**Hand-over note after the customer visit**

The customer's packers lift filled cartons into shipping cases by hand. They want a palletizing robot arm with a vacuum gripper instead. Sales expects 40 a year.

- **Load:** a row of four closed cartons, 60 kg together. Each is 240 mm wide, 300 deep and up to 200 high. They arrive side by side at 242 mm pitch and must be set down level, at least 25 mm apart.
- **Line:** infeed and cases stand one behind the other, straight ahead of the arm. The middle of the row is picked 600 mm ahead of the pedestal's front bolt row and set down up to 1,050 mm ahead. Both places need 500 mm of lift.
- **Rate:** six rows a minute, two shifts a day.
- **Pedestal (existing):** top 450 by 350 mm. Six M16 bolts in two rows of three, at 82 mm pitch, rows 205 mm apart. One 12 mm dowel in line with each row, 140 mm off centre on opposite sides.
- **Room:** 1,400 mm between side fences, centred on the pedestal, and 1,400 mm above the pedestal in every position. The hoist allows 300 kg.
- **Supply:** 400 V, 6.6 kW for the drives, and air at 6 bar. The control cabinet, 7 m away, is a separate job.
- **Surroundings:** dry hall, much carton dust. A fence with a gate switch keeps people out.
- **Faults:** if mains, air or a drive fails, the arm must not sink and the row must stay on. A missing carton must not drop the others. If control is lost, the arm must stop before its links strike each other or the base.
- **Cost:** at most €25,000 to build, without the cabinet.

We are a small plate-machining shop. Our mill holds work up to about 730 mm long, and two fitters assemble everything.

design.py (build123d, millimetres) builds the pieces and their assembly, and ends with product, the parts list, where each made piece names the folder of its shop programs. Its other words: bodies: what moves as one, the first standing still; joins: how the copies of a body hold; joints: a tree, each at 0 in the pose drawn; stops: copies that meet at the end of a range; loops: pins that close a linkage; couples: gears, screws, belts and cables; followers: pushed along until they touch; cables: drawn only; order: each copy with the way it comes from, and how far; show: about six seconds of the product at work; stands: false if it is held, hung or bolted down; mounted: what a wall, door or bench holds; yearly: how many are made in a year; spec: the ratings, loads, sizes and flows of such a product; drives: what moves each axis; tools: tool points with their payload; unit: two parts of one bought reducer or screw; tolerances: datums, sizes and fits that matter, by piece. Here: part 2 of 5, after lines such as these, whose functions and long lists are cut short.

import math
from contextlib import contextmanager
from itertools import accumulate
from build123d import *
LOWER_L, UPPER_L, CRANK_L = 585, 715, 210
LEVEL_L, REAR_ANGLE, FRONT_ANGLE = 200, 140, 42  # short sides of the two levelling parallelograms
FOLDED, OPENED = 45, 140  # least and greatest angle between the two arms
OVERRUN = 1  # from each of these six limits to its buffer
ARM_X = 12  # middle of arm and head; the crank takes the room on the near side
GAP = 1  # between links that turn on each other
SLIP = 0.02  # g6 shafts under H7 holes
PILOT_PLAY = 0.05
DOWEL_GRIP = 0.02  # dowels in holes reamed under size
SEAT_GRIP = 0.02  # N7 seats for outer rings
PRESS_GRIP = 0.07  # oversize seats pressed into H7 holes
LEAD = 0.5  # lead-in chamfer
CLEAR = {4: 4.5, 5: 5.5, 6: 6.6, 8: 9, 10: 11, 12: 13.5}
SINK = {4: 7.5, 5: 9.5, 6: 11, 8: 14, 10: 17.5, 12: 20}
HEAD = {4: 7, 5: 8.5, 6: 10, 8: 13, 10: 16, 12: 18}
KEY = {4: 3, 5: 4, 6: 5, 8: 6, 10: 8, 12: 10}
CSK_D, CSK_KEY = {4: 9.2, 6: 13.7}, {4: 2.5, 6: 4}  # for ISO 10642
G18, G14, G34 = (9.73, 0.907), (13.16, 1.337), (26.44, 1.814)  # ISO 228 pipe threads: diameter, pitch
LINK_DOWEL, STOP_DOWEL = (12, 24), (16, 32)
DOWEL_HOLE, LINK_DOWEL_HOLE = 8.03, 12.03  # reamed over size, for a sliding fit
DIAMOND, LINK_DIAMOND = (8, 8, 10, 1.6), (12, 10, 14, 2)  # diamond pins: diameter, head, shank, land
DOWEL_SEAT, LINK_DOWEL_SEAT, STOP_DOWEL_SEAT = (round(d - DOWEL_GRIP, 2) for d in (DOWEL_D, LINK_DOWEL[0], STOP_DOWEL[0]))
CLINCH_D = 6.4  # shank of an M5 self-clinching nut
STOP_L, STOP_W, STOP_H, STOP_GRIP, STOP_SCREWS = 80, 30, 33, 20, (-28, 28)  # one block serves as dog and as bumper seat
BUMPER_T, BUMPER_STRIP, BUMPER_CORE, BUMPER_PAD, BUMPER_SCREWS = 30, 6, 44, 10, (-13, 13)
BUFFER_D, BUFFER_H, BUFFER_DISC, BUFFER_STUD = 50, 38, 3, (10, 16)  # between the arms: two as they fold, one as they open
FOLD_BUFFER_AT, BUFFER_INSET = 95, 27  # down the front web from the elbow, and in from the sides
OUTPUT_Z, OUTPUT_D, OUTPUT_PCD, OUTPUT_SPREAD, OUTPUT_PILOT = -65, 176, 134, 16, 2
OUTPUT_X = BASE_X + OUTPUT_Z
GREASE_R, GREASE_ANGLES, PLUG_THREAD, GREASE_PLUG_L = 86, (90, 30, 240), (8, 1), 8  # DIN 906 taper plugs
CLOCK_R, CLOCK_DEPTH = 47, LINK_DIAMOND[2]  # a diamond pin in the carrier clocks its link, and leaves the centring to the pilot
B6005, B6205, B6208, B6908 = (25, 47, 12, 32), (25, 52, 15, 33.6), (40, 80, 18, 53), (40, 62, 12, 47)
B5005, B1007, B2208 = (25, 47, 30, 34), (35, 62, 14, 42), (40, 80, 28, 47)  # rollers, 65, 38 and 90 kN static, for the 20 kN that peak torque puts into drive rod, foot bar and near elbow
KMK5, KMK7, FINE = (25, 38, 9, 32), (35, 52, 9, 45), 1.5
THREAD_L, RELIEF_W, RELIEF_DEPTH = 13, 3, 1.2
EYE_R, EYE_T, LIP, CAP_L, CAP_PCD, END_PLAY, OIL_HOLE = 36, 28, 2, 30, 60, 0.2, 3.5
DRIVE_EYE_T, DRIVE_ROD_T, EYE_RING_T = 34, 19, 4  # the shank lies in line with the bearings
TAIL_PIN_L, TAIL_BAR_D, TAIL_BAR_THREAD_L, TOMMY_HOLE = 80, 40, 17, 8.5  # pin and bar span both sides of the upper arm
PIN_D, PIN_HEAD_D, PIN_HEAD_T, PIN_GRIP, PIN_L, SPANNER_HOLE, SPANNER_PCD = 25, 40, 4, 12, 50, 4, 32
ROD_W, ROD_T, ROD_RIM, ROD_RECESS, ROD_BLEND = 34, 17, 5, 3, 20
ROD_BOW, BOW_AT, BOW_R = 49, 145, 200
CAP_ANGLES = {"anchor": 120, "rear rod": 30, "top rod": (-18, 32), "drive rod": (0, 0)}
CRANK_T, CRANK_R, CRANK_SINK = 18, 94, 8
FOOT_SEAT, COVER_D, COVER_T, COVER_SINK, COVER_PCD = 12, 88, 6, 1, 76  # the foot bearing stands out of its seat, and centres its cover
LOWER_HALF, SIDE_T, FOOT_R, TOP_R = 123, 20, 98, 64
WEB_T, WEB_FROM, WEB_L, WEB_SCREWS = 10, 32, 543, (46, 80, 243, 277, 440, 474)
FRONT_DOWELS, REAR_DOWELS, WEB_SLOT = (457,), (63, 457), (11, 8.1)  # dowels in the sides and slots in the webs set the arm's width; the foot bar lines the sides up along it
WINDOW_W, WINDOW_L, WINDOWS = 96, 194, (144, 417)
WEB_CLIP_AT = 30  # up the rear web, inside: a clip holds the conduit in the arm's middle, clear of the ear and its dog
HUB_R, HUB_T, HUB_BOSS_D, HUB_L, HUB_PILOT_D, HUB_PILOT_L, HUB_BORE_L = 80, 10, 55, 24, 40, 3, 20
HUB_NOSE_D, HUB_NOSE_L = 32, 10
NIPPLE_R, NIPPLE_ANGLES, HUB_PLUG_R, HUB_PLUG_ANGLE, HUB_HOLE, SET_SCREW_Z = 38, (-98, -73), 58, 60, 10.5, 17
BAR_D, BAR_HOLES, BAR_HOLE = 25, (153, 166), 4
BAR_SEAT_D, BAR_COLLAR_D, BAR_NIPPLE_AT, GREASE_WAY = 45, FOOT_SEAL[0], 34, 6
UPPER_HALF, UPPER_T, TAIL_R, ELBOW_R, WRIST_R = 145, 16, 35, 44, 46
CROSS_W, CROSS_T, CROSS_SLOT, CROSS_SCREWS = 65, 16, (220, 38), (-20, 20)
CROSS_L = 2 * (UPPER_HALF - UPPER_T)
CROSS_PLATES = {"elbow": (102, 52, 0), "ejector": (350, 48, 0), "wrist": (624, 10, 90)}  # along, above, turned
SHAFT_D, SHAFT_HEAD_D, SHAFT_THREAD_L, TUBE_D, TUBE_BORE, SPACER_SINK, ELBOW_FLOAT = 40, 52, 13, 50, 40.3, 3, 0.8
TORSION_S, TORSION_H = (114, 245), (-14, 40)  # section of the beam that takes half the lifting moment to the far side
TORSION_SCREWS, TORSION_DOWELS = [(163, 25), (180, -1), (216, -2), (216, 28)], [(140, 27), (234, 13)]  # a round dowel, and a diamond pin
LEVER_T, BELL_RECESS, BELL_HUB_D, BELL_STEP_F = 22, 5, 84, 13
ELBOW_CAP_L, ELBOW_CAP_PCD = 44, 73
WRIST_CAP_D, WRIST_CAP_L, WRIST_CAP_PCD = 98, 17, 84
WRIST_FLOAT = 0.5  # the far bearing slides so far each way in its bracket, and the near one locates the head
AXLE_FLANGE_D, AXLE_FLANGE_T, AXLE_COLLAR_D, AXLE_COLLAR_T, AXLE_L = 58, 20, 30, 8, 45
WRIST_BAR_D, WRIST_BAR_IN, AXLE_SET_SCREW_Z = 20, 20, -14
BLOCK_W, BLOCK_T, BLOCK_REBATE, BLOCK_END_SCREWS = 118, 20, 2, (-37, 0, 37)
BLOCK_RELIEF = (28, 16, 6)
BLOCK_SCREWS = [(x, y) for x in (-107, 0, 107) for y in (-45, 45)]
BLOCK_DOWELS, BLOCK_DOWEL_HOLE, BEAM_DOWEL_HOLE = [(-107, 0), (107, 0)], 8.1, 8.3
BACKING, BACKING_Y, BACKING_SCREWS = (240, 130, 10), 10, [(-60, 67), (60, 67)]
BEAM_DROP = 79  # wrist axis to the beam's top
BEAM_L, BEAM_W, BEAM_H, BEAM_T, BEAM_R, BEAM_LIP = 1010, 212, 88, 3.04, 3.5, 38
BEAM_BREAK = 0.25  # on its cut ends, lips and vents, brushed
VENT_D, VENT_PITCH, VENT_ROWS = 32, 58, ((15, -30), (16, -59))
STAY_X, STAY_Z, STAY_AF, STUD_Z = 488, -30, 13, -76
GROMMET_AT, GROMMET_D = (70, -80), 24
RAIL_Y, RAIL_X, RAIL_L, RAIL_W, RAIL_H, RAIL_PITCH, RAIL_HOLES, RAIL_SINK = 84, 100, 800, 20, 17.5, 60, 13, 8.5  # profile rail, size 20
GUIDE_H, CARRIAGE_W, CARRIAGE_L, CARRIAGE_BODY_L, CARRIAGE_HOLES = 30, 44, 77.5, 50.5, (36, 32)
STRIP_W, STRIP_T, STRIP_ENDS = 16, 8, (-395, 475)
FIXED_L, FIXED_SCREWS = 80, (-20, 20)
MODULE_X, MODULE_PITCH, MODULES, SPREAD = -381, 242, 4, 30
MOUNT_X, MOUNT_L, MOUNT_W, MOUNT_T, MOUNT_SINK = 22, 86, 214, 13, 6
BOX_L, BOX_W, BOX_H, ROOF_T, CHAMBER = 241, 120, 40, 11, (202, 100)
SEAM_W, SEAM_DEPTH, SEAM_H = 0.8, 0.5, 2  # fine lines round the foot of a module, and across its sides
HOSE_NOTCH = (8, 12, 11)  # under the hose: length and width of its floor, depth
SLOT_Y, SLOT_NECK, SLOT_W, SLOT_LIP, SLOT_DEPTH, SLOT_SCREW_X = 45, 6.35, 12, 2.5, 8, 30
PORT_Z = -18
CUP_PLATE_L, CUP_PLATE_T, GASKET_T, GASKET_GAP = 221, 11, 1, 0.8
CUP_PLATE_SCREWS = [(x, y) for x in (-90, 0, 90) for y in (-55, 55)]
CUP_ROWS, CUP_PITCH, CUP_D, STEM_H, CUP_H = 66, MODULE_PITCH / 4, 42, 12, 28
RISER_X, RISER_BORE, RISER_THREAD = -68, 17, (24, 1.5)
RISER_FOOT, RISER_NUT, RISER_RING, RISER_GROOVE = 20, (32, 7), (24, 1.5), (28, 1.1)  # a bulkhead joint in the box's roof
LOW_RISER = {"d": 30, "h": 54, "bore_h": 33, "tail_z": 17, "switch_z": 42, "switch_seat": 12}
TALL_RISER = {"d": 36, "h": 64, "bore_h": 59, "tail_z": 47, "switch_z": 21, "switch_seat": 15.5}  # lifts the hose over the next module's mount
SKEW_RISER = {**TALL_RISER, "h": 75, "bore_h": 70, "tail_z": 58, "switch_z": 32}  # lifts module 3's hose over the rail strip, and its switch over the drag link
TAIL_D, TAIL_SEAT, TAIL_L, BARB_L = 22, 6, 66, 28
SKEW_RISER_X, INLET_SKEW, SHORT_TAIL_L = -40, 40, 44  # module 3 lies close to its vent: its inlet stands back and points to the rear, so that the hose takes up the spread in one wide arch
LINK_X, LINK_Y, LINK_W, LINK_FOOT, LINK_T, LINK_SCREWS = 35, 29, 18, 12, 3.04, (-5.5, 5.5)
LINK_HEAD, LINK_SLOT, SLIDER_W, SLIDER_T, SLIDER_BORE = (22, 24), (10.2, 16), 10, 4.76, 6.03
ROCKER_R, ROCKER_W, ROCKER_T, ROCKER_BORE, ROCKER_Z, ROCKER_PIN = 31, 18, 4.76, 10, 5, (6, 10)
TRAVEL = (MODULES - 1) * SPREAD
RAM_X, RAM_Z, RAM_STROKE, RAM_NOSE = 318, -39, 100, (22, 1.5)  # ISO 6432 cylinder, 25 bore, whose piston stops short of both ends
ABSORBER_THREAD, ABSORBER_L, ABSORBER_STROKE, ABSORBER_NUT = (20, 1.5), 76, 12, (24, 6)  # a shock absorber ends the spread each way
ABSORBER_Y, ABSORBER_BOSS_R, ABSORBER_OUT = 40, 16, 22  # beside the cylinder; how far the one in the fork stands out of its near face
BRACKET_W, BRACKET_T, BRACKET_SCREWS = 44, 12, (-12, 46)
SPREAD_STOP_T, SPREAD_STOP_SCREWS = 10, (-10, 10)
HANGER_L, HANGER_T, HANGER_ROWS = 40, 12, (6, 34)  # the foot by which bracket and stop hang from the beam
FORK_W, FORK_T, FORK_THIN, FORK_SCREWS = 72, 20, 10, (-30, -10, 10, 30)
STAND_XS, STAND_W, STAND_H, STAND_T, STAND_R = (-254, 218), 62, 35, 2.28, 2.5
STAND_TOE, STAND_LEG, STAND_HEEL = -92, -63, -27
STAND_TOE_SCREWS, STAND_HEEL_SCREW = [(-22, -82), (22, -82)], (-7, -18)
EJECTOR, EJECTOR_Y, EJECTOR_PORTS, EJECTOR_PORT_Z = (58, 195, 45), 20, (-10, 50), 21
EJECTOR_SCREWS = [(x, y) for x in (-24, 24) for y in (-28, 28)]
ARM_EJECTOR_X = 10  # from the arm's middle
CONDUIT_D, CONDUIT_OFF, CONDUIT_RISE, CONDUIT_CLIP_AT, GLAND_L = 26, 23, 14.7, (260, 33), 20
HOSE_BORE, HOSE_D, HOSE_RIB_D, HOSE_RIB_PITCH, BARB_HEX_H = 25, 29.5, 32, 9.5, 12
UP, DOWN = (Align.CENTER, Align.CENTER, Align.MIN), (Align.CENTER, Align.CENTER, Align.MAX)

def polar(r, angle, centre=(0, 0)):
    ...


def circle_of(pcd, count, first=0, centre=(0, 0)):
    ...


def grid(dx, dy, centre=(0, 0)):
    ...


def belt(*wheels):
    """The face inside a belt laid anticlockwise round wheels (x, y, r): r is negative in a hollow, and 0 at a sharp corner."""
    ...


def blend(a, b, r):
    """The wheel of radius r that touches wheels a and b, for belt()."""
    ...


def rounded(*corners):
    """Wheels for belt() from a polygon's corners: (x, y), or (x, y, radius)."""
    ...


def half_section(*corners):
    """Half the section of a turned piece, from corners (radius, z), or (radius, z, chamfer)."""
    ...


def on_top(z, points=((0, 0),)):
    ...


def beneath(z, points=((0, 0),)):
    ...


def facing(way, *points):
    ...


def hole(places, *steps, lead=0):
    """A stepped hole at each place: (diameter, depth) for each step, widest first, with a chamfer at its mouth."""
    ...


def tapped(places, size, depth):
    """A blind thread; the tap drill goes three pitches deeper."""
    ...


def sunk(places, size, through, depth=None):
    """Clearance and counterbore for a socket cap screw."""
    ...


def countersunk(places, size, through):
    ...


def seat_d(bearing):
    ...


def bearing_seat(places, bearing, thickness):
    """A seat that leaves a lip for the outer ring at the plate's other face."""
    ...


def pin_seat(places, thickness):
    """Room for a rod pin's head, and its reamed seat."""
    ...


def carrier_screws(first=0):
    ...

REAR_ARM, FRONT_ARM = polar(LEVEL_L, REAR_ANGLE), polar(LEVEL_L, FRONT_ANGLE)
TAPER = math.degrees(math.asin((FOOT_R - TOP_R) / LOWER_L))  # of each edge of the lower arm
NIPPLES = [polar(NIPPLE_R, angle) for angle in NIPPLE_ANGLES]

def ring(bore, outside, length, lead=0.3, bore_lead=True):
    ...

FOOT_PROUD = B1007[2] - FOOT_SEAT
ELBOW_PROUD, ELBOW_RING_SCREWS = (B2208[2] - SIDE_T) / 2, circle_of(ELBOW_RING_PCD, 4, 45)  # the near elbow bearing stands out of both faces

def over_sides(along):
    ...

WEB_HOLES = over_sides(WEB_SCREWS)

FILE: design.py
def web_plate(dowelled):
    with BuildSketch() as outline:
        Rectangle(WEB_L, 2 * LOWER_HALF, align=(Align.MIN, Align.CENTER))
        with Locations(*[(s, 0) for s in WINDOWS]):
            SlotOverall(WINDOW_L, WINDOW_W, mode=Mode.SUBTRACT)
        with Locations(*over_sides(dowelled)):
            SlotOverall(*WEB_SLOT, mode=Mode.SUBTRACT)
    extrude(outline.sketch, WEB_T)
    sunk(on_top(WEB_T, WEB_HOLES), 6, WEB_T, 6)


def make_lower_arm_web():
    with BuildPart() as web:
        web_plate(FRONT_DOWELS)
    return web.part


OPEN_BUFFER = Pos(round(polar(LOWER_L, TAPER)[0] + polar(CRANK_L, OPENED + OVERRUN + TAPER)[0]) - WEB_FROM - 4, LOWER_HALF - BUFFER_INSET, WEB_T)  # under the tail bar at half stroke
WEB_CLIP_SCREW = [(WEB_CLIP_AT, CONDUIT_OFF)]


def make_lower_arm_rear_web():
    with BuildPart() as web:
        web_plate(REAR_DOWELS)
        hole([OPEN_BUFFER], (BUFFER_STUD[0], WEB_T))
        hole(on_top(WEB_T, WEB_CLIP_SCREW), (5, WEB_T))
    return web.part


SET_SCREW = Rot(0, 0, 60) * facing((1, 0, 0), (0, 0, SET_SCREW_Z))[0]  # between two lobes


def make_output_hub():
    lobes = [wheel for a in (0, 120, 240) for wheel in ((*polar(HUB_R - 14, a - OUTPUT_SPREAD - 2), 14), (0, 0, HUB_R), (*polar(HUB_R - 14, a + OUTPUT_SPREAD + 2), 14), (*polar(84, a + 60), -34))]
    with BuildPart() as hub:
        extrude(belt(*lobes), HUB_T, dir=(0, 0, 1))
        Cylinder(HUB_BOSS_D / 2, HUB_L, align=UP)
        Cylinder(HUB_NOSE_D / 2, HUB_L + HUB_NOSE_L, align=UP)
        Cylinder((HUB_PILOT_D - PILOT_PLAY) / 2, HUB_PILOT_L, align=DOWN)
        hole(on_top(HUB_L + HUB_NOSE_L), (BAR_D, HUB_BORE_L + HUB_NOSE_L), lead=LEAD)
        hole(on_top(HUB_T, carrier_screws()), (CLEAR[10], HUB_T))
        hole(on_top(HUB_T, NIPPLES), (6, HUB_T))
        hole(on_top(HUB_T, [(CLOCK_R, 0)]), (HUB_HOLE, HUB_T))  # over the diamond pin
        hole([SET_SCREW * Pos(0, 0, HUB_BOSS_D / 2)], (6, HUB_BOSS_D / 2 - 10))
    return hub.part


BAR_L = 2 * LOWER_HALF - SIDE_T - (HUB_L - HUB_BORE_L) - 2
BAR_COLLAR_T = ARM_X - LOWER_HALF + OUTPUT_X + OUTPUT_PILOT - CRANK_T + COVER_SINK - FOOT_PROUD
BAR_TIP, BAR_NIPPLE = BAR_COLLAR_T + B1007[2] - 0.5, facing((0, -1, 0), (0, (SLIP - BAR_D) / 2, -BAR_NIPPLE_AT))[0]
GREASE_WAY_L = BAR_TIP + BAR_NIPPLE_AT + GREASE_WAY / 2 + 1


def make_foot_bar():  # its journal is tight in the bearing's inner ring, and its collar runs in the seal
    r, seat, collar, shoulder, journal = (BAR_D - SLIP) / 2, (BAR_SEAT_D + PRESS_GRIP) / 2, BAR_COLLAR_D / 2, B1007[3] / 2, (B1007[0] + SEAT_GRIP) / 2
    step = BAR_COLLAR_T - 0.5
    with BuildPart() as bar:
        revolve(half_section((0, -BAR_L), (r, -BAR_L, 1), (r, -SIDE_T), (seat, -SIDE_T, 1), (seat, 0), (collar, 0, 0.3), (collar, step, 1), (shoulder, step), (shoulder, BAR_COLLAR_T),
                             (journal, BAR_COLLAR_T), (journal, BAR_TIP, 1), (0, BAR_TIP)), Axis.Z)
        hole(on_top(BAR_TIP), (GREASE_WAY, GREASE_WAY_L))  # fresh grease comes in behind the rollers, and pushes the old out under the seal's lip
        hole([BAR_NIPPLE], (6, 7.5), (5, r))
        hole(facing((1, 0, 0), *[(r, 0, -along) for along in BAR_HOLES]), (BAR_HOLE, BAR_HOLE))
    return bar.part


# ======================================================================== upper arm, elbow and wrist
UPPER_SCREWS = [polar(step, turn, (s, h)) for s, h, turn in CROSS_PLATES.values() for step in CROSS_SCREWS]


def upper_side(outside, inside):
    arch, dip, crest = (270, -1016, -1000), (660, 2049, -2000), (60, -404, 500)
    throat = (600, -332, -300)  # clears beam and head block through the whole stroke of the upper bumper
    extrude(belt((-CRANK_L, 0, TAIL_R), (0, 0, ELBOW_R), arch, throat, (UPPER_L, 0, WRIST_R), dip, crest), UPPER_T, dir=(0, 0, 1))
    sunk(outside(UPPER_SCREWS), 6, UPPER_T)
    sunk(outside(TORSION_SCREWS), 10, UPPER_T, 10)
    for place, proud in zip(inside(TORSION_DOWELS), (LINK_DOWEL[1] / 2, LINK_DIAMOND[1])):
        hole([place], (LINK_DOWEL_HOLE, proud + 0.5), lead=LEAD)
    hole(outside([(UPPER_L, 0)]), (PIN_D, UPPER_T), lead=LEAD)


def make_upper_arm_near_side():
    with BuildPart() as side:
        upper_side(lambda points: on_top(UPPER_T, points), lambda points: beneath(0, points))
        hole(beneath(0), (SHAFT_HEAD_D, SPACER_SINK), (SHAFT_D, UPPER_T), lead=LEAD)
        pin_seat(on_top(UPPER_T, [(-CRANK_L, 0)]), UPPER_T)
    return side.part


def make_upper_arm_far_side():
    with BuildPart() as side:
        upper_side(lambda points: beneath(0, points), lambda points: on_top(UPPER_T, points))
        hole(beneath(0), (SHAFT_HEAD_D, UPPER_T), lead=LEAD)
        hole(beneath(0, [(-CRANK_L, 0)]), (TAIL_BAR_D, UPPER_T), lead=LEAD)
        hole(beneath(0, [CONDUIT_CLIP_AT]), (5, UPPER_T))
    return side.part


FOLD_FACE = Rot(0, 0, TAPER - FOLDED + OVERRUN) * Pos(FOLD_BUFFER_AT, TOP_R + BUFFER_H, 0)  # parallel to the front web as the buffers meet it
FOLD_BUFFERS = [FOLD_FACE * Pos(0, 0, z) * Rot(90, 0, 0) for z in (BUFFER_INSET, CROSS_L - BUFFER_INSET)]


def make_torsion_beam():
    (s0, s1), (h0, h1) = TORSION_S, TORSION_H
    with BuildPart() as beam:
        with BuildSketch():
            with Locations((s0, h0)):
                Rectangle(s1 - s0, h1 - h0, align=Align.MIN)
            with Locations(FOLD_FACE):
                Rectangle(s1, s1, align=(Align.CENTER, Align.MAX), mode=Mode.SUBTRACT)
        extrude(amount=CROSS_L)
        tapped(beneath(0, TORSION_SCREWS) + on_top(CROSS_L, TORSION_SCREWS), 10, 21)
        hole(beneath(0, TORSION_DOWELS) + on_top(CROSS_L, TORSION_DOWELS), (LINK_DOWEL_SEAT, LINK_DIAMOND[2]))
        tapped(FOLD_BUFFERS, BUFFER_STUD[0], BUFFER_STUD[1] + 1)
    return beam.part


def make_tail_pin():
    r, bore, sink, floor = (PIN_D - SLIP) / 2, CLEAR[10] / 2, SINK[10] / 2, 10 - PIN_HEAD_T
    with BuildPart() as pin:
        revolve(half_section((sink, -PIN_HEAD_T), (PIN_HEAD_D / 2, -PIN_HEAD_T, LEAD), (PIN_HEAD_D / 2, 0, 0.3), (r, 0), (r, TAIL_PIN_L, 1), (bore, TAIL_PIN_L), (bore, floor), (sink, floor)), Axis.Z)
    return pin.part


TAIL_BAR_L = CROSS_L + UPPER_T - GAP - LIP - B5005[2]
TAIL_BAR_IN = TAIL_PIN_L - PIN_GRIP - GAP - LIP - B5005[2] + 1


def make_tail_bar():  # clamps the drive rod's bearing, props the tail pin from the far side, and is struck by the rear buffer
    r, nose = (TAIL_BAR_D - SLIP) / 2, B5005[3] / 2
    with BuildPart() as bar:
        revolve(half_section((0, 0), (nose, 0), (nose, 1), (r, 1, 1), (r, TAIL_BAR_L, 1), (0, TAIL_BAR_L)), Axis.Z)
        hole(beneath(0), (PIN_D, TAIL_BAR_IN), lead=LEAD)
        tapped(beneath(TAIL_BAR_IN), 10, TAIL_BAR_THREAD_L)
        hole(facing((1, 0, 0), (TAIL_BAR_D / 2, 0, TAIL_BAR_L / 2)), (TOMMY_HOLE, TAIL_BAR_D))
    return bar.part


def cross_blank():
    Box(CROSS_L, CROSS_W, CROSS_T)
    for hand in (-1, 1):
        tapped(facing((hand, 0, 0), *[(hand * CROSS_L / 2, y, 0) for y in CROSS_SCREWS]), 6, 13)


def make_cross_plate():
    with BuildPart() as plate:
        cross_blank()
        with BuildSketch():
            SlotOverall(*CROSS_SLOT)
        extrude(amount=CROSS_T, both=True, mode=Mode.SUBTRACT)
    return plate.part


ARM_EJECTOR_SCREWS = [(ARM_EJECTOR_X + y, x) for x, y in EJECTOR_SCREWS]


def make_ejector_plate():
    with BuildPart() as plate:
        cross_blank()
        sunk(on_top(CROSS_T / 2, ARM_EJECTOR_SCREWS), 5, CROSS_T, 11)
    return plate.part


def make_bell_crank():
    low, hub, front, rear = LEVER_T - BELL_RECESS, (0, 0, BELL_HUB_D / 2 + 4), (*FRONT_ARM, EYE_R), (*REAR_ARM, EYE_R)
    with BuildPart() as bell:
        extrude(belt(hub, blend(hub, front, -500), front, blend(front, rear, -180), rear, blend(rear, hub, -400)), LEVER_T, dir=(0, 0, 1))
        with BuildSketch(Plane.XY.offset(low)):  # the rear half steps down for the rear rod
            with Locations((BELL_STEP_F, 0)):
                Rectangle(2 * LEVEL_L, 2 * LEVEL_L, align=(Align.MAX, Align.CENTER))
            Circle(BELL_HUB_D / 2 + 12)
        extrude(amount=BELL_RECESS, mode=Mode.SUBTRACT)
        Cylinder(BELL_HUB_D / 2, EYE_T, align=UP)
        bearing_seat(on_top(EYE_T), B6908, EYE_T)
        tapped(on_top(EYE_T, circle_of(ELBOW_CAP_PCD, 2)), 4, 12)
        pin_seat(beneath(0, [FRONT_ARM]), LEVER_T)
        pin_seat(beneath(0, [REAR_ARM]), low)
    return bell.part


def rod(outline, recess, eyes, oil):
    """A levelling rod with a recessed shank; eyes: where each bearing eye lies, and the angle of its cap's screws; oil: the angle of the eyes' oil holes."""
    extrude(outline, ROD_T, dir=(0, 0, 1))
    extrude(recess.moved(Pos(0, 0, ROD_T)), ROD_RECESS, dir=(0, 0, -1), mode=Mode.SUBTRACT)
    for s, angle in eyes:
        rod_eye(s, angle, B6005, EYE_T)
        hole([Pos(s, 0, LIP + B6005[2]) * Rot(0, 0, oil) * facing((1, 0, 0), (EYE_R, 0, 0))[0]], (OIL_HOLE, EYE_R - B6005[1] / 2 + 1))


def rod_eye(s, angle, bearing, thickness):
    with Locations((s, 0, 0)):
        Cylinder(EYE_R, thickness, align=UP)
    bearing_seat(on_top(thickness, [(s, 0)]), bearing, thickness)
    tapped(on_top(thickness, circle_of(CAP_PCD, 2, angle, (s, 0))), 4, 12)


def straight_rod(length):
    """The outline and the recess."""
    w, r, end = ROD_W / 2, ROD_BLEND, EYE_R + 14
    s = math.sqrt((EYE_R + r) ** 2 - (w + r) ** 2)
    outline = belt((0, 0, EYE_R), (s, -w - r, -r), (length - s, -w - r, -r), (length, 0, EYE_R), (length - s, w + r, -r), (s, w + r, -r))
    return outline, belt((end + w - ROD_RIM, 0, w - ROD_RIM), (length - end - w + ROD_RIM, 0, w - ROD_RIM))


def make_top_rod():
    with BuildPart() as piece:
        rod(*straight_rod(UPPER_L), zip((0, UPPER_L), CAP_ANGLES["top rod"]), oil=90)
    return piece.part


def make_drive_rod():
    (outline, recess), low = straight_rod(LOWER_L), (DRIVE_EYE_T - DRIVE_ROD_T) / 2
    with BuildPart() as piece:
        extrude(outline.moved(Pos(0, 0, low)), DRIVE_ROD_T, dir=(0, 0, 1))
        for z in (low, low + DRIVE_ROD_T - ROD_RECESS):
            extrude(recess.moved(Pos(0, 0, z)), ROD_RECESS, dir=(0, 0, 1), mode=Mode.SUBTRACT)
        for s, angle in zip((0, LOWER_L), CAP_ANGLES["drive rod"]):
            rod_eye(s, angle, B5005, DRIVE_EYE_T)
    return piece.part


def make_rear_rod():
    """Bowed to the rear, to pass the elbow cap; its lower eye holds a pin."""
    w, r = ROD_W / 2, ROD_W / 2 - ROD_RIM
    low, high = (BOW_AT, ROD_BOW - BOW_R), (LOWER_L - BOW_AT, ROD_BOW - BOW_R)
    s, y = polar(EYE_R + ROD_BLEND, -9)
    outline = belt((0, 0, EYE_R), (s, y, -ROD_BLEND), (*low, w - BOW_R), (*high, w - BOW_R), (LOWER_L - s, y, -ROD_BLEND), (LOWER_L, 0, EYE_R), (*high, BOW_R + w), (*low, BOW_R + w))
    recess = belt((52, 28.5, r), (*low, r - BOW_R), (*high, r - BOW_R), (LOWER_L - 52, 28.5, r), (*high, BOW_R + r), (*low, BOW_R + r))
    with BuildPart() as piece:
        rod(outline, recess, [(LOWER_L, CAP_ANGLES["rear rod"])], oil=-55)
        pin_seat(beneath(0), ROD_T)
    return piece.part


LEG_H = -BEAM_DROP + GAP
LEG_SCREWS = [(f, BLOCK_T / 2 - BEAM_DROP) for f in BLOCK_END_SCREWS]


WRIST_BRACKET_T, WRIST_SLIP_SEAT = LEVER_T + WRIST_FLOAT, B6205[1] + SLIP


def wrist_holes(t, seat, lip):
    hole(on_top(t), (seat, t - lip), (B6205[1] - 6, t), lead=LEAD)
    tapped(on_top(t, circle_of(WRIST_CAP_PCD, 2, 90)), 4, 10)
    sunk(on_top(t, LEG_SCREWS), 8, t)
    with Locations((0, BLOCK_T - BEAM_DROP, 0)):  # rebate, whose shoulder keeps the head block from rocking
        Box(2 * BLOCK_W, BLOCK_T, BLOCK_REBATE, align=(Align.CENTER, Align.MAX, Align.MIN), mode=Mode.SUBTRACT)


def make_wrist_lever():
    w = BLOCK_W / 2
    with BuildPart() as lever:
        extrude(belt((-w, LEG_H, 0), (w, LEG_H, 0), (w + 8, -16, -8), (*FRONT_ARM, EYE_R), (0, 0, WRIST_CAP_D / 2), (-w, -30, 0)), LEVER_T, dir=(0, 0, 1))
        wrist_holes(LEVER_T, seat_d(B6205), LIP)
        pin_seat(beneath(0, [FRONT_ARM]), LEVER_T)
    return lever.part


def make_wrist_bracket():
    w = BLOCK_W / 2
    with BuildPart() as bracket:
        extrude(belt((-w, LEG_H, 0), (w, LEG_H, 0), (0, 0, WRIST_CAP_D / 2)), WRIST_BRACKET_T, dir=(0, 0, 1))
        wrist_holes(WRIST_BRACKET_T, WRIST_SLIP_SEAT, LIP - WRIST_FLOAT)
    return bracket.part


def make_head_block():
    half = UPPER_HALF + GAP + BLOCK_REBATE
    with BuildPart() as block:
        Box(2 * half, BLOCK_W, BLOCK_T, align=UP)
        with BuildSketch(Plane.XY.offset(BLOCK_T)):  # room for the sides of the raised upper arm
            with Locations((-half, BLOCK_W / 2), (half, BLOCK_W / 2)):
                RectangleRounded(2 * BLOCK_RELIEF[0], 2 * BLOCK_RELIEF[1], 9)
        extrude(amount=-BLOCK_RELIEF[2], mode=Mode.SUBTRACT)
        hole(on_top(BLOCK_T, BLOCK_SCREWS), (CLEAR[8], BLOCK_T))
        hole(on_top(BLOCK_T, BLOCK_DOWELS), (BLOCK_DOWEL_HOLE, BLOCK_T))
        for hand in (-1, 1):
            tapped(facing((hand, 0, 0), *[(hand * half, y, BLOCK_T / 2) for y in BLOCK_END_SCREWS]), 8, 21)
    return block.part


def make_rod_pin():
    r = (PIN_D - SLIP) / 2
    with BuildPart() as pin:
        revolve(half_section((0, -PIN_HEAD_T), (PIN_HEAD_D / 2, -PIN_HEAD_T, LEAD), (PIN_HEAD_D / 2, 0, 0.3), (r, 0), (r, PIN_L, 1), (0, PIN_L)), Axis.Z)
        hole(beneath(-PIN_HEAD_T, circle_of(SPANNER_PCD, 2)), (SPANNER_HOLE, PIN_HEAD_T))
    return pin.part


def make_pivot_washer():  # its rim centres it in the eye's lip until the pin is in
    bore, rim, shoulder, t = (PIN_D + 0.1) / 2, B6005[1] / 2 - 3.3, B6005[3] / 2, GAP + LIP
    with BuildPart() as washer:
        revolve(half_section((bore, 0, 0.3), (rim, 0, 0.3), (rim, t - 0.5, 0.3), (shoulder, t - 0.5), (shoulder, t), (bore, t, 0.3)), Axis.Z)
    return washer.part


def make_bell_washer():
    return ring(SHAFT_D + 0.1, B6908[3], GAP + LIP)


SPACER_L = UPPER_HALF - UPPER_T - LOWER_HALF - ELBOW_PROUD + SPACER_SINK


def make_elbow_spacer():  # its nose bears on the inner ring only
    bore, nose, seat, step = (SHAFT_D + 0.1) / 2, B2208[3] / 2, (SHAFT_HEAD_D + PRESS_GRIP) / 2, SPACER_L - SPACER_SINK
    with BuildPart() as spacer:
        revolve(half_section((bore, 0, 0.3), (nose, 0, 0.3), (nose, step), (seat, step, 0.3), (seat, SPACER_L, 0.3), (bore, SPACER_L, 0.3)), Axis.Z)
    return spacer.part


TUBE_L = 2 * LOWER_HALF - B6208[2] - B2208[2] + ELBOW_PROUD

def make_elbow_tube():  # its ends are bevelled down to the inner rings
    bore, face, r = TUBE_BORE / 2, B2208[3] / 2, TUBE_D / 2
    with BuildPart() as tube:
        revolve(half_section((bore, 0, LEAD), (face, 0), (r, LEAD), (r, TUBE_L - LEAD), (face, TUBE_L), (bore, TUBE_L, LEAD)), Axis.Z)
    return tube.part


SHAFT_L = 2 * UPPER_HALF + GAP + LIP + 2 * B6908[2] - 1.5  # to the shoulder under the nut
SHAFT_HEAD_T = UPPER_HALF - LOWER_HALF


def make_elbow_shaft():  # its head slides in the far side and bears on the far bearing, so the nut doesn't draw the two sides together
    head, r, thread, root, end = (SHAFT_HEAD_D - SLIP) / 2, (SHAFT_D - SLIP) / 2, KMK7[0] / 2, KMK7[0] / 2 - RELIEF_DEPTH, SHAFT_L + SHAFT_THREAD_L
    with BuildPart() as shaft:
        revolve(half_section((0, 0), (head, 0, 1), (head, SHAFT_HEAD_T, LEAD), (r, SHAFT_HEAD_T), (r, SHAFT_L, 1.5), (root, SHAFT_L), (root, SHAFT_L + RELIEF_W),
                             (thread, SHAFT_L + RELIEF_W), (thread, end, 1), (0, end)), Axis.Z)
        hole(beneath(0, circle_of(SPANNER_PCD, 2)), (CLEAR[6], 8))  # for a pin spanner
    return shaft.part


AXLE_SET_SCREW = facing((0, 1, 0), (0, 0, AXLE_SET_SCREW_Z))[0]


def make_wrist_axle():
    r, back = (PIN_D - SLIP) / 2, -AXLE_FLANGE_T - AXLE_COLLAR_T
    with BuildPart() as axle:
        revolve(half_section((0, back + WRIST_BAR_IN), (WRIST_BAR_D / 2 + 0.1, back + WRIST_BAR_IN), (WRIST_BAR_D / 2 + 0.1, back, LEAD), (AXLE_COLLAR_D / 2, back, LEAD), (AXLE_COLLAR_D / 2, -AXLE_FLANGE_T),
                             (AXLE_FLANGE_D / 2, -AXLE_FLANGE_T, 1), (AXLE_FLANGE_D / 2, 0, 0.3), (r, 0), (r, AXLE_L, 1), (0, AXLE_L)), Axis.Z)
        hole([AXLE_SET_SCREW * Pos(0, 0, AXLE_FLANGE_D / 2)], (6, AXLE_FLANGE_D / 2))
    return axle.part


WRIST_BAR_L = CROSS_L - 2 * (AXLE_FLANGE_T + AXLE_COLLAR_T - WRIST_BAR_IN) - END_PLAY


def make_wrist_bar():
    with BuildPart() as bar:
        Cylinder(WRIST_BAR_D / 2, WRIST_BAR_L)
    return bar.part


def cap(d, length, bearing, spigot, room):
    """A cap whose spigot shuts in a bearing's outer ring."""
    pilot, inside, tip = (bearing[1] - 2 * PILOT_PLAY) / 2, bearing[1] / 2 - 3, END_PLAY - spigot
    revolve(half_section((0, room), (inside, room), (inside, tip), (pilot, tip, 0.3), (pilot, 0), (d / 2, 0), (d / 2, length, LEAD), (0, length)), Axis.Z)


def make_pivot_cap():
    with BuildPart() as piece:
        cap(2 * EYE_R, CAP_L, B6005, EYE_T - LIP - 2 * B6005[2], CAP_L - 8)
        countersunk(on_top(CAP_L, circle_of(CAP_PCD, 2)), 4, CAP_L)
    return piece.part


def make_eye_ring():  # shuts in the outer ring at the drive rod's upper eye
    pilot, inside, tip = (B5005[1] - 2 * PILOT_PLAY) / 2, B5005[1] / 2 - 3, END_PLAY + LIP + B5005[2] - DRIVE_EYE_T
    with BuildPart() as piece:
        revolve(half_section((inside, tip), (pilot, tip, 0.3), (pilot, 0), (EYE_R, 0), (EYE_R, EYE_RING_T, LEAD), (inside, EYE_RING_T, LEAD)), Axis.Z)
        countersunk(on_top(EYE_RING_T, circle_of(CAP_PCD, 2)), 4, EYE_RING_T)
    return piece.part


def make_elbow_cap():
    with BuildPart() as piece:
        cap(BELL_HUB_D, ELBOW_CAP_L, B6908, EYE_T - LIP - 2 * B6908[2], ELBOW_CAP_L - 12)
        sunk(on_top(ELBOW_CAP_L, circle_of(ELBOW_CAP_PCD, 2)), 4, ELBOW_CAP_L)
    return piece.part


def make_wrist_cap():
    with BuildPart() as piece:
        cap(WRIST_CAP_D, WRIST_CAP_L, B6205, LEVER_T - LIP - B6205[2], WRIST_CAP_L - 8)
        countersunk(on_top(WRIST_CAP_L, circle_of(WRIST_CAP_PCD, 2, 90)), 4, WRIST_CAP_L)
    return piece.part


# ======================================================================== head
VENTS = [((k - (count - 1) / 2) * VENT_PITCH, z) for count, z in VENT_ROWS for k in range(count)]
SENSOR_VENT = (5 * VENT_PITCH, BEAM_W / 2, VENT_ROWS[0][1])
RAIL_XS = [(k - (RAIL_HOLES - 1) / 2) * RAIL_PITCH for k in range(RAIL_HOLES)]
FIXED_X = MODULE_X + MOUNT_X
STRIP_XS = [FIXED_X + x for x in FIXED_SCREWS] + [RAIL_X + x for x in RAIL_XS]
FORK_X = MODULE_X + (MODULES - 1) * MODULE_PITCH + MOUNT_X - FORK_T / 2  # its near face, with the modules closed
SPREAD_STOP_X = FORK_X + ABSORBER_OUT + TRAVEL
BRACKET_HOLES = [(RAM_X + along, y) for along in HANGER_ROWS for y in BRACKET_SCREWS]
SPREAD_STOP_HOLES = [(SPREAD_STOP_X + SPREAD_STOP_T - along, y - ABSORBER_Y) for along in HANGER_ROWS for y in SPREAD_STOP_SCREWS]
TOE_HOLES = [(stand + x, y) for stand in STAND_XS for x, y in STAND_TOE_SCREWS]
HEEL_HOLES = [(stand + STAND_HEEL_SCREW[0], BEAM_W / 2, STAND_HEEL_SCREW[1]) for stand in STAND_XS]


def wall_places(z):
    return [place for hand in (-1, 1) for place in facing((0, hand, 0), (-STAY_X, hand * BEAM_W / 2, z), (STAY_X, hand * BEAM_W / 2, z))]


def make_beam():
    w, t, lip = BEAM_W / 2, BEAM_T, BEAM_W / 2 - BEAM_LIP
    outside = [(lip, -BEAM_H), (w, -BEAM_H, BEAM_R + t), (w, 0, BEAM_R + t), (-w, 0, BEAM_R + t), (-w, -BEAM_H, BEAM_R + t), (-lip, -BEAM_H)]
    inside = [(-lip, t - BEAM_H), (t - w, t - BEAM_H, BEAM_R), (t - w, -t, BEAM_R), (w - t, -t, BEAM_R), (w - t, t - BEAM_H, BEAM_R), (lip, t - BEAM_H)]
    with BuildPart() as beam:
        extrude(belt(*rounded(*outside, *inside)).moved(Plane.YZ.location), BEAM_L / 2, both=True)
        cut_faces = beam.faces().filter_by(Axis.X) + beam.faces().filter_by(Axis.Y).filter_by_position(Axis.Y, -lip - t, lip + t)
        chamfer(cut_faces.edges(), BEAM_BREAK)
        hole(facing((0, -1, 0), *[(x, -w, z) for x, z in VENTS]), (VENT_D, BEAM_W))
        chamfer(beam.edges(Select.LAST).filter_by(GeomType.CIRCLE), BEAM_BREAK)
        hole(wall_places(STAY_Z), (CLEAR[6], t))
        hole(wall_places(STUD_Z), (5, t))
        hole(on_top(0, BLOCK_SCREWS), (CLEAR[8], t))
        hole(on_top(0, BLOCK_DOWELS), (BEAM_DOWEL_HOLE, t))
        hole(on_top(0, BACKING_SCREWS), (CLEAR[5], t))
        countersunk(on_top(0, BRACKET_HOLES + SPREAD_STOP_HOLES), 4, t)
        hole(on_top(0, [GROMMET_AT]), (GROMMET_D, t))
        hole(on_top(0, TOE_HOLES) + facing((0, 1, 0), *HEEL_HOLES), (CLINCH_D, t))
        hole(beneath(-BEAM_H, [(x, y) for x in STRIP_XS for y in (-RAIL_Y, RAIL_Y)]), (6, t))
    return beam.part


def make_backing_plate():
    with BuildPart() as plate:
        with Locations((0, BACKING_Y, 0)):
            Box(*BACKING, align=DOWN)
        hole(on_top(0, BLOCK_SCREWS), (8, BACKING[2]))
        hole(on_top(0, BACKING_SCREWS), (5, BACKING[2]))
        hole(on_top(0, BLOCK_DOWELS), (DOWEL_SEAT, BACKING[2]))
    return plate.part


STAY_L = BEAM_W - 2 * BEAM_T


def make_beam_stay():
    with BuildPart() as stay:
        with BuildSketch():
            RegularPolygon(STAY_AF / 2, 6, major_radius=False)
        extrude(amount=STAY_L / 2, both=True)
        tapped(on_top(STAY_L / 2) + beneath(-STAY_L / 2), 6, 15)
    return stay.part


def make_rail_strip():
    with BuildPart() as strip:
        with Locations((sum(STRIP_ENDS) / 2, 0, 0)):
            Box(STRIP_ENDS[1] - STRIP_ENDS[0], STRIP_W, STRIP_T, align=UP)
        hole(on_top(STRIP_T, [(x, 0) for x in STRIP_XS]), (5, STRIP_T))
    return strip.part


def make_fixed_block():
    """Stands in for a carriage over the near module; it lies like a rail, its seat on z = 0."""
    with BuildPart() as block:
        Box(FIXED_L, CARRIAGE_W, GUIDE_H, align=UP)
        sunk(on_top(GUIDE_H, [(x, 0) for x in FIXED_SCREWS]), 5, GUIDE_H, GUIDE_H - RAIL_H + RAIL_SINK)
        tapped(on_top(GUIDE_H, grid(*CARRIAGE_HOLES)), 5, 11)
    return block.part


MOUNT_GUIDE_SCREWS = [p for y in (-RAIL_Y, RAIL_Y) for p in grid(*CARRIAGE_HOLES, (0, y))]
MOUNT_BOX_SCREWS = grid(2 * SLOT_SCREW_X, 2 * SLOT_Y)


def make_module_mount():
    with BuildPart() as mount:
        Box(MOUNT_L, MOUNT_W, MOUNT_T, align=UP)
        sunk(beneath(0, MOUNT_GUIDE_SCREWS + [(0, y) for y in FORK_SCREWS]), 5, MOUNT_T, MOUNT_SINK)
        hole(on_top(MOUNT_T, MOUNT_BOX_SCREWS), (CLEAR[5], MOUNT_T))
        hole(on_top(MOUNT_T, [(0, 0)] + [(hand * LINK_X, hand * LINK_Y + y) for hand in (-1, 1) for y in LINK_SCREWS]), (5, MOUNT_T))
    return mount.part


BOX_RIM_Z = CUP_PLATE_T + GASKET_GAP - BOX_H
BOX_PORTS = [place for hand in (-1, 1) for place in facing((hand, 0, 0), *[(hand * BOX_L / 2, y, PORT_Z) for y in (-SLOT_Y, SLOT_Y)])]


BOX_SEAM_X = CUP_PLATE_L / 2 + 0.3


def foot_seam(length, z):
    with BuildSketch(Plane.XY.offset(z + SEAM_H)) as seam:
        Rectangle(BOX_L, BOX_W)
        Rectangle(length, BOX_W - 2 * SEAM_DEPTH, mode=Mode.SUBTRACT)
    extrude(seam.sketch, SEAM_W, mode=Mode.SUBTRACT)


def vacuum_box(riser_x):
    with BuildPart() as box:
        Box(BOX_L, BOX_W, BOX_H, align=DOWN)
        with Locations((0, 0, BOX_RIM_Z)):  # rebate for the cup plate
            Box(2 * BOX_SEAM_X, BOX_W, BOX_H, align=DOWN, mode=Mode.SUBTRACT)
        with BuildSketch(Plane.XY.offset(-ROOF_T)):
            RectangleRounded(*CHAMBER, 7)
        extrude(amount=-BOX_H, mode=Mode.SUBTRACT)
        for y in (-SLOT_Y, SLOT_Y):
            with Locations((0, y, 0)):
                Box(BOX_L, SLOT_NECK, SLOT_DEPTH, align=DOWN, mode=Mode.SUBTRACT)
            with Locations((0, y, -SLOT_LIP)):
                Box(BOX_L, SLOT_W, SLOT_DEPTH - SLOT_LIP, align=DOWN, mode=Mode.SUBTRACT)
        hole(on_top(0, [(riser_x, 0)]), RISER_GROOVE, (RISER_THREAD[0] + 0.5, ROOF_T))
        tapped(beneath(BOX_RIM_Z, CUP_PLATE_SCREWS), 4, 10)
        hole(BOX_PORTS, (SINK[5], 5.5), (5, 15.5), (4.2, (BOX_L - CHAMBER[0]) / 2 + 5))  # blanked gauge ports
        length, width, depth = HOSE_NOTCH
        with BuildSketch():
            with Locations((-BOX_L / 2, 0)):
                SlotOverall(2 * (length + depth), width + 2 * depth)
        extrude(amount=-depth, taper=45, mode=Mode.SUBTRACT)
        foot_seam(BOX_L - 2 * SEAM_DEPTH, -BOX_H)
        with Locations(*on_top(0, grid(2 * BOX_SEAM_X - SEAM_W, BOX_W))):
            Box(SEAM_W, 2 * SEAM_DEPTH, BOX_H, align=DOWN, mode=Mode.SUBTRACT)
    return box.part


def make_vacuum_box():
    return vacuum_box(RISER_X)


def make_skew_inlet_vacuum_box():
    return vacuum_box(SKEW_RISER_X)


CUPS = [((k - 1.5) * CUP_PITCH, hand * CUP_ROWS / 2) for k in range(4) for hand in (-1, 1)]


def make_cup_plate():
    with BuildPart() as plate:
        Box(CUP_PLATE_L, BOX_W, CUP_PLATE_T, align=UP)
        hole(beneath(0, CUPS), (G14[0], CUP_PLATE_T))
        sunk(beneath(0, CUP_PLATE_SCREWS), 4, CUP_PLATE_T, 4)
        foot_seam(CUP_PLATE_L, 0)
    return plate.part


def make_box_gasket():
    with BuildPart() as gasket:
        with BuildSketch():
            Rectangle(CUP_PLATE_L, BOX_W)
            RectangleRounded(*CHAMBER, 7, mode=Mode.SUBTRACT)
        extrude(amount=GASKET_T)
        hole(on_top(GASKET_T, CUP_PLATE_SCREWS), (CLEAR[4], GASKET_T))
    return gasket.part


def riser_body(d, h, bore_h, tail_z, switch_z, switch_seat):
    r, thread, bore = d / 2, RISER_THREAD[0] / 2, RISER_BORE / 2
    revolve(half_section((bore, -RISER_FOOT), (thread, -RISER_FOOT, 1), (thread, 0), (r, 0), (r, h, 1), (0, h), (0, bore_h), (bore, bore_h)), Axis.Z)
    hole(facing((-1, 0, 0), (-r, 0, tail_z)), (TAIL_D, r - TAIL_SEAT))
    hole(facing((-1, 0, 0), (-r, 0, switch_z)), (17.5, r - switch_seat), (G18[0], r - switch_seat + 7.5), (8.8, r))


def make_inlet_riser():
    with BuildPart() as riser:
        riser_body(**LOW_RISER)
        hole(beneath(0), (8, LOW_RISER["h"] - 5))  # up to the switch
    return riser.part


def make_tall_inlet_riser():
    with BuildPart() as riser:
        riser_body(**TALL_RISER)
    return riser.part


def make_skew_inlet_riser():
    with BuildPart() as riser:
        riser_body(**SKEW_RISER)
    return riser.part


def tail_body(length):
    r, barb = (TAIL_D - 0.1) / 2, HOSE_BORE / 2
    revolve(half_section((9, 0), (r, 0, LEAD), (r, length - BARB_L), (barb, length - BARB_L), (barb, length, 1.5), (9, length)), Axis.Z)


def make_hose_tail():
    with BuildPart() as tail:
        tail_body(TAIL_L)
    return tail.part


def make_short_hose_tail():
    with BuildPart() as tail:
        tail_body(SHORT_TAIL_L)
    return tail.part


LINK_HOLES, LINK_L = [(0, y) for y in LINK_SCREWS], MODULE_PITCH + SPREAD / 2 - LINK_X
ROCKER_ENDS, ROCKER_ANGLE = [(0, -ROCKER_R), (0, ROCKER_R)], -math.degrees(math.asin(SPREAD / 2 / ROCKER_R))
BUSH_L = ROCKER_Z + 5


def make_drag_link():
    with BuildPart() as link:
        with BuildSketch():
            SlotCenterToCenter(2 * LINK_SCREWS[1], LINK_FOOT, rotation=90)
            with Locations((LINK_L / 2 + 4, 0)):
                RectangleRounded(LINK_L + 8, LINK_W, 3)
            with Locations((LINK_L, 0)):
                RectangleRounded(*LINK_HEAD, 3)
                RectangleRounded(*LINK_SLOT, 0.5, mode=Mode.SUBTRACT)
        extrude(amount=LINK_T)
        hole(on_top(LINK_T, LINK_HOLES), (CLEAR[5], LINK_T))
    return link.part


def make_rocker():  # keeps its module midway between the two neighbours
    with BuildPart() as rocker:
        with BuildSketch():
            SlotCenterToCenter(2 * ROCKER_R, ROCKER_W, rotation=90)
        extrude(amount=ROCKER_T)
        hole(on_top(ROCKER_T), (ROCKER_BORE, ROCKER_T))
        hole(on_top(ROCKER_T, ROCKER_ENDS), (ROCKER_PIN[0] - DOWEL_GRIP, ROCKER_T))
    return rocker.part


def make_slide_block():  # turns on the rocker's pin and slides in the link's slot
    with BuildPart() as block:
        with BuildSketch():
            RectangleRounded(SLIDER_W, SLIDER_W, 1)
        extrude(amount=SLIDER_T)
        hole(on_top(SLIDER_T), (SLIDER_BORE, SLIDER_T))
    return block.part


def make_rocker_bush():
    bore, journal = CLEAR[5] / 2, (ROCKER_BORE - 0.06) / 2
    with BuildPart() as bush:
        revolve(half_section((bore, 0), (7, 0), (7, ROCKER_Z), (journal, ROCKER_Z), (journal, BUSH_L, 0.3), (bore, BUSH_L)), Axis.Z)
    return bush.part


BRACKET_H = -RAM_Z - BEAM_T


def hanger_foot(left, right, screws):
    """The foot under the beam's top; it reaches toward the fork, so that its far screws take the blow."""
    with Locations((left, BRACKET_H, 0)):
        Box(right - left, HANGER_T, HANGER_L, align=(Align.MIN, Align.MAX, Align.MIN))
    near, far = (facing((0, 1, 0), *[(x, BRACKET_H, along) for x in screws]) for along in HANGER_ROWS)
    tapped(near, 4, 11)
    hole(far, (4, HANGER_T))


def make_cylinder_bracket():
    left, right = -BRACKET_W / 2, ABSORBER_Y + ABSORBER_BOSS_R
    with BuildPart() as bracket:
        extrude(belt((right, BRACKET_H, 0), (left, BRACKET_H, 0), (0, 0, BRACKET_W / 2), (ABSORBER_Y, 0, ABSORBER_BOSS_R)), BRACKET_T, dir=(0, 0, 1))
        hanger_foot(left, right, BRACKET_SCREWS)
        hole(on_top(BRACKET_T), (RAM_NOSE[0] + 0.5, BRACKET_T))
        hole(on_top(BRACKET_T, [(ABSORBER_Y, 0)]), (ABSORBER_THREAD[0], BRACKET_T))
    return bracket.part


def make_spread_stop():
    r = ABSORBER_BOSS_R
    with BuildPart() as piece:
        extrude(belt((r, BRACKET_H, 0), (-r, BRACKET_H, 0), (0, 0, r)), SPREAD_STOP_T, dir=(0, 0, 1))
        hanger_foot(-r, r, SPREAD_STOP_SCREWS)
    return piece.part


FORK_H = RAM_Z + BEAM_H + GUIDE_H


def make_push_fork():  # one wing strikes the bracket's shock absorber, and the other carries the second
    w, r, slot = FORK_W / 2, ABSORBER_BOSS_R, 5.5
    with BuildPart() as fork:
        extrude(belt((-w, -FORK_H, 0), (w, -FORK_H, 0), (ABSORBER_Y, 0, r), (slot, r, 0), (0, 0, -slot), (-slot, r, 0), (-ABSORBER_Y, 0, r)), FORK_T, dir=(0, 0, 1))
        with Locations((0, 0, FORK_THIN)):
            Box(2 * (ABSORBER_Y + r), 2 * r + 2, FORK_T, align=UP, mode=Mode.SUBTRACT)
        hole(on_top(FORK_THIN, [(-ABSORBER_Y, 0)]), (ABSORBER_THREAD[0], FORK_THIN))
        tapped(facing((0, -1, 0), *[(x, -FORK_H, FORK_T / 2) for x in FORK_SCREWS]), 5, 15)
    return fork.part


STAND_HOLES = [(x, EJECTOR_Y + y) for x, y in EJECTOR_SCREWS]


def make_stand():
    t, r, heel = STAND_T, STAND_R, BEAM_W / 2
    under = [(STAND_TOE, 0), (STAND_LEG + t, 0, r + t), (STAND_LEG + t, STAND_H - t, r), (heel, STAND_H - t, r), (heel, STAND_HEEL)]
    over = [(heel + t, STAND_HEEL), (heel + t, STAND_H, r + t), (STAND_LEG, STAND_H, r + t), (STAND_LEG, t, r), (STAND_TOE, t)]
    with BuildPart() as stand:
        extrude(belt(*rounded(*under, *over)).moved(Plane.YZ.location), STAND_W / 2, both=True)
        hole(on_top(STAND_H, STAND_HOLES) + on_top(t, STAND_TOE_SCREWS), (CLEAR[5], t))
        hole(facing((0, 1, 0), (STAND_HEEL_SCREW[0], heel + t, STAND_HEEL_SCREW[1])), (CLEAR[5], t))
    return stand.part


# ======================================================================== bought parts
def hexagon(flats, z0, z1, mode=Mode.ADD):
    extrude(Face(Wire.make_polygon([(*polar(flats / math.sqrt(3), 60 * k), z0) for k in range(6)])), z1 - z0, dir=(0, 0, 1), mode=mode)


def make_cap_screw(d, length):
    with BuildPart() as screw:
        revolve(half_section((0, -length), (d / 2, -length, min(0.6, 0.12 * d)), (d / 2, 0), (HEAD[d] / 2, 0), (HEAD[d] / 2, d, d / 12), (0, d)), Axis.Z)
        hexagon(KEY[d], 0.45 * d, d, Mode.SUBTRACT)
    return screw.part


def make_countersunk_screw(d, length):
    with BuildPart() as screw:
        revolve(half_section((0, -length), (d / 2, -length, d / 10), (d / 2, -0.62 * d), (1.12 * d, 0), (0, 0)), Axis.Z)
        hexagon(CSK_KEY[d], -0.45 * d, 0, Mode.SUBTRACT)
    return screw.part


def make_set_screw(d, length):
    with BuildPart() as screw:
        revolve(half_section((0, -length), (d / 2, -length, 0.6), (d / 2, 0), (0, 0)), Axis.Z)
        hexagon(d / 2, -d / 2, 0, Mode.SUBTRACT)
    return screw.part


def make_nut(d, flats, height):
    with BuildPart() as nut:
        hexagon(flats, 0, height)
        hole(on_top(height), (d, height))
    return nut.part


def make_washer(outside):
    with BuildPart() as washer:
        Cylinder(outside / 2, 1, align=UP)
        hole(on_top(1), (5.3, 1))
    return washer.part


def make_dowel(d, length):
    with BuildPart() as dowel:
        revolve(half_section((0, 0), (d / 2, 0, d / 10), (d / 2, length, d / 10), (0, length)), Axis.Z)
    return dowel.part


def make_diamond_pin(d, head, shank, land):  # its lands lie along Y
    with BuildPart() as pin:
        add(make_dowel(d, head + shank))
        with BuildSketch():
            Rectangle(2 * d, 2 * d)
            Polygon((d / 2 - 1, 0), (land / 2, d / 2), (-land / 2, d / 2), (1 - d / 2, 0), (-land / 2, -d / 2), (land / 2, -d / 2), align=None, mode=Mode.SUBTRACT)
            Rectangle(land, 2 * d, mode=Mode.SUBTRACT)
        extrude(amount=head, mode=Mode.SUBTRACT)
    return pin.part


def make_clinch_nut():
    with BuildPart() as nut:
        revolve(half_section((2.5, -0.9), (CLINCH_D / 2, -0.9), (CLINCH_D / 2, 0), (4.35, 0), (4.35, 2), (2.5, 2)), Axis.Z)
    return nut.part


def make_slotted_nut(size):
    thread, outside, height, face = size
    with BuildPart() as nut:
        revolve(half_section((thread / 2, 0), (face / 2, 0), (outside / 2, 2), (outside / 2, height, LEAD), (thread / 2, height)), Axis.Z)
        with PolarLocations(outside / 2, 4):
            Box(4, 5, height, align=UP, mode=Mode.SUBTRACT)
    return nut.part


def make_inner_ring(bearing):
    return ring(bearing[0], bearing[3], bearing[2], 0.2)


def make_outer_ring(bearing):
    """With its balls or rollers and its seals, which stand back from the faces."""
    bore, outside, width, inner = bearing
    land = outside / 2 - (inner - bore) / 2
    with BuildPart() as outer:
        revolve(half_section((inner / 2 + 0.05, 0.3), (land, 0.3), (land, 0), (outside / 2, 0, 0.3), (outside / 2, width, 0.3), (land, width), (land, width - 0.3), (inner / 2 + 0.05, width - 0.3)), Axis.Z)
    return outer.part


def make_o_ring(bore, cord):
    with BuildPart() as seal:
        Torus((bore + cord) / 2, cord / 2)
    return seal.part


def make_bumper_core():  # its cells, which run along Z, are left off
    with BuildPart() as core:
        Box(STOP_L, BUMPER_T, BUMPER_CORE, align=UP)
    return core.part


def make_bumper_pad():
    with BuildPart() as pad:
        with BuildSketch():
            RectangleRounded(STOP_L, BUMPER_T, 3)
        extrude(amount=BUMPER_PAD)
        fillet(pad.edges().group_by(Axis.Z)[-1], 2)
    return pad.part


def make_buffer_stud():
    r, length = BUFFER_STUD[0] / 2, BUFFER_STUD[1]
    with BuildPart() as stud:
        revolve(half_section((0, -length), (r, -length, 0.6), (r, 0), (BUFFER_D / 2, 0), (BUFFER_D / 2, BUFFER_DISC), (0, BUFFER_DISC)), Axis.Z)
    return stud.part


def make_buffer():
    with BuildPart() as buffer:
        revolve(half_section((0, BUFFER_DISC), (BUFFER_D / 2, BUFFER_DISC), (BUFFER_D / 2, BUFFER_H, 2), (0, BUFFER_H)), Axis.Z)
    return buffer.part


def make_grease_plug():  # its thread tapers 1 in 16, and is drawn as it lies in the hole
    return make_set_screw(PLUG_THREAD[0], GREASE_PLUG_L)


def make_grease_nipple():
    with BuildPart() as nipple:
        revolve(half_section((1, -6), (3, -6), (3, 4), (2.3, 7), (3.2, 9), (3.2, 10.5), (2, 12), (1, 12)), Axis.Z)
        hexagon(7, 0, 4)
    return nipple.part


def rail_section(play):
    w, waist, h = RAIL_W / 2 + play, 7.3 + play, RAIL_H
    half = [(w, -play), (w, 0.45 * h), (waist, 0.58 * h), (waist, 0.68 * h), (w, 0.8 * h), (w, h - 1 + play), (w - 1, h + play)]
    return Face(Wire.make_polygon([(0, y, z) for y, z in half + [(-y, z) for y, z in reversed(half)]]))


def make_guide_rail():
    with BuildPart() as rail:
        extrude(rail_section(0), RAIL_L / 2, both=True)
        hole(on_top(RAIL_H, [(x, 0) for x in RAIL_XS]), (SINK[5], RAIL_SINK), (6, RAIL_H))
    return rail.part


def wiper_screws(x, way):
    return facing((way, 0, 0), (x, -16.5, 11), (x, 16.5, 11))


def make_guide_carriage():
    with BuildPart() as carriage:
        with Locations((0, 0, GUIDE_H)):
            Box(CARRIAGE_BODY_L, CARRIAGE_W, GUIDE_H - 4.6, align=DOWN)
        extrude(rail_section(0.15), CARRIAGE_L, both=True, mode=Mode.SUBTRACT)
        hole(on_top(GUIDE_H, grid(*CARRIAGE_HOLES)), (5, 6))
        for hand in (-1, 1):
            hole(wiper_screws(hand * CARRIAGE_BODY_L / 2, hand), (2.5, 4))
    return carriage.part


def carriage_end(length):
    with Locations((length / 2, 0, GUIDE_H - 0.6)):
        Box(length, CARRIAGE_W - 1, GUIDE_H - 5.2, align=DOWN)
    extrude(rail_section(0.15).moved(Pos(-1, 0, 0)), length + 2, dir=(1, 0, 0), mode=Mode.SUBTRACT)


RETURN_CAP_L = 10.5


def make_carriage_return_cap():
    with BuildPart() as end:
        carriage_end(RETURN_CAP_L)
        hole(wiper_screws(RETURN_CAP_L, 1), (2.5, RETURN_CAP_L))
    return end.part


def make_carriage_wiper():  # with its two screws
    with BuildPart() as wiper:
        carriage_end((CARRIAGE_L - CARRIAGE_BODY_L) / 2 - RETURN_CAP_L)
        with Locations(*wiper_screws(0, -1)):
            Cylinder(1.25, RETURN_CAP_L + 4, align=UP)
    return wiper.part


def make_slot_nut():
    with BuildPart() as nut:
        Box(16, SLOT_W - 0.6, 4, align=DOWN)
        hole(on_top(0), (5, 4))
    return nut.part


def make_cup_stem():
    with BuildPart() as stem:
        hexagon(17, -STEM_H, 0)
        revolve(half_section((0, -STEM_H - 6), (6, -STEM_H - 6), (6, 0), (G14[0] / 2, 0), (G14[0] / 2, 9, 0.8), (0, 9)), Axis.Z)
        hole(beneath(-STEM_H - 6), (6, STEM_H + 12), (3, STEM_H + 15))  # seat of the flow valve that shuts off an uncovered cup; its ball and spring are left off
    return stem.part


def make_bellows_cup():
    r = CUP_D / 2
    outside = [(10.5, 0), (10.5, -7), (r, -16), (r, -18), (14.5, -23), (r, -CUP_H + 1), (r, -CUP_H)]
    inside = [(r - 2, -CUP_H), (11.5, -23.5), (r - 3, -17), (6, -7), (6, 0)]
    with BuildPart() as cup:
        revolve(half_section(*[(x, z - STEM_H) for x, z in outside + inside]), Axis.Z)
    return cup.part


def make_vacuum_switch():
    with BuildPart() as switch:
        revolve(half_section((1.5, -7), (G18[0] / 2, -7, LEAD), (G18[0] / 2, 0), (8.5, 0), (8.5, 42), (7.5, 42), (7.5, 36), (0, 36), (0, 4), (1.5, 4)), Axis.Z)
    return switch.part


def make_vacuum_switch_dial():
    with BuildPart() as dial:
        with Locations((0, 0, 36)):
            Cylinder(7.5, 4, align=UP)
    return dial.part


RAM_BACK, RAM_CAP, RAM_THREAD_Z, RAM_THREAD_L, RAM_SPARE = -164, 17, 33, 22, (RAM_STROKE - TRAVEL) / 2
PISTON = (RAM_BACK + RAM_CAP + RAM_SPARE, -RAM_CAP - TRAVEL - RAM_SPARE)
RAM_PORTS = (-RAM_CAP / 2, RAM_BACK + RAM_CAP / 2)


def make_air_cylinder_body():
    with BuildPart() as body:
        revolve(half_section((0, RAM_BACK), (15, RAM_BACK, LEAD), (15, RAM_BACK + RAM_CAP), (13.25, RAM_BACK + RAM_CAP), (13.25, -RAM_CAP), (15, -RAM_CAP), (15, 0, LEAD), (RAM_NOSE[0] / 2, 0),
                             (RAM_NOSE[0] / 2, 22, 0.9), (5.1, 22), (5.1, -RAM_CAP), (12.5, -RAM_CAP), (12.5, RAM_BACK + RAM_CAP), (0, RAM_BACK + RAM_CAP)), Axis.Z)
        with Locations((0, 0, RAM_BACK)):  # rear pivot eye
            Box(16, 24, 22, align=DOWN)
        hole(facing((1, 0, 0), (8, 0, RAM_BACK - 12)), (8, 16))
        hole(facing((0, 1, 0), *[(0, 15, z) for z in RAM_PORTS]), (G18[0], 7))
    return body.part


def make_air_cylinder_rod():
    (low, high), tip = PISTON, RAM_THREAD_Z + RAM_THREAD_L
    with BuildPart() as piston:
        revolve(half_section((0, low), (12.4, low), (12.4, high), (5, high), (5, tip, 0.7), (0, tip)), Axis.Z)
    return piston.part
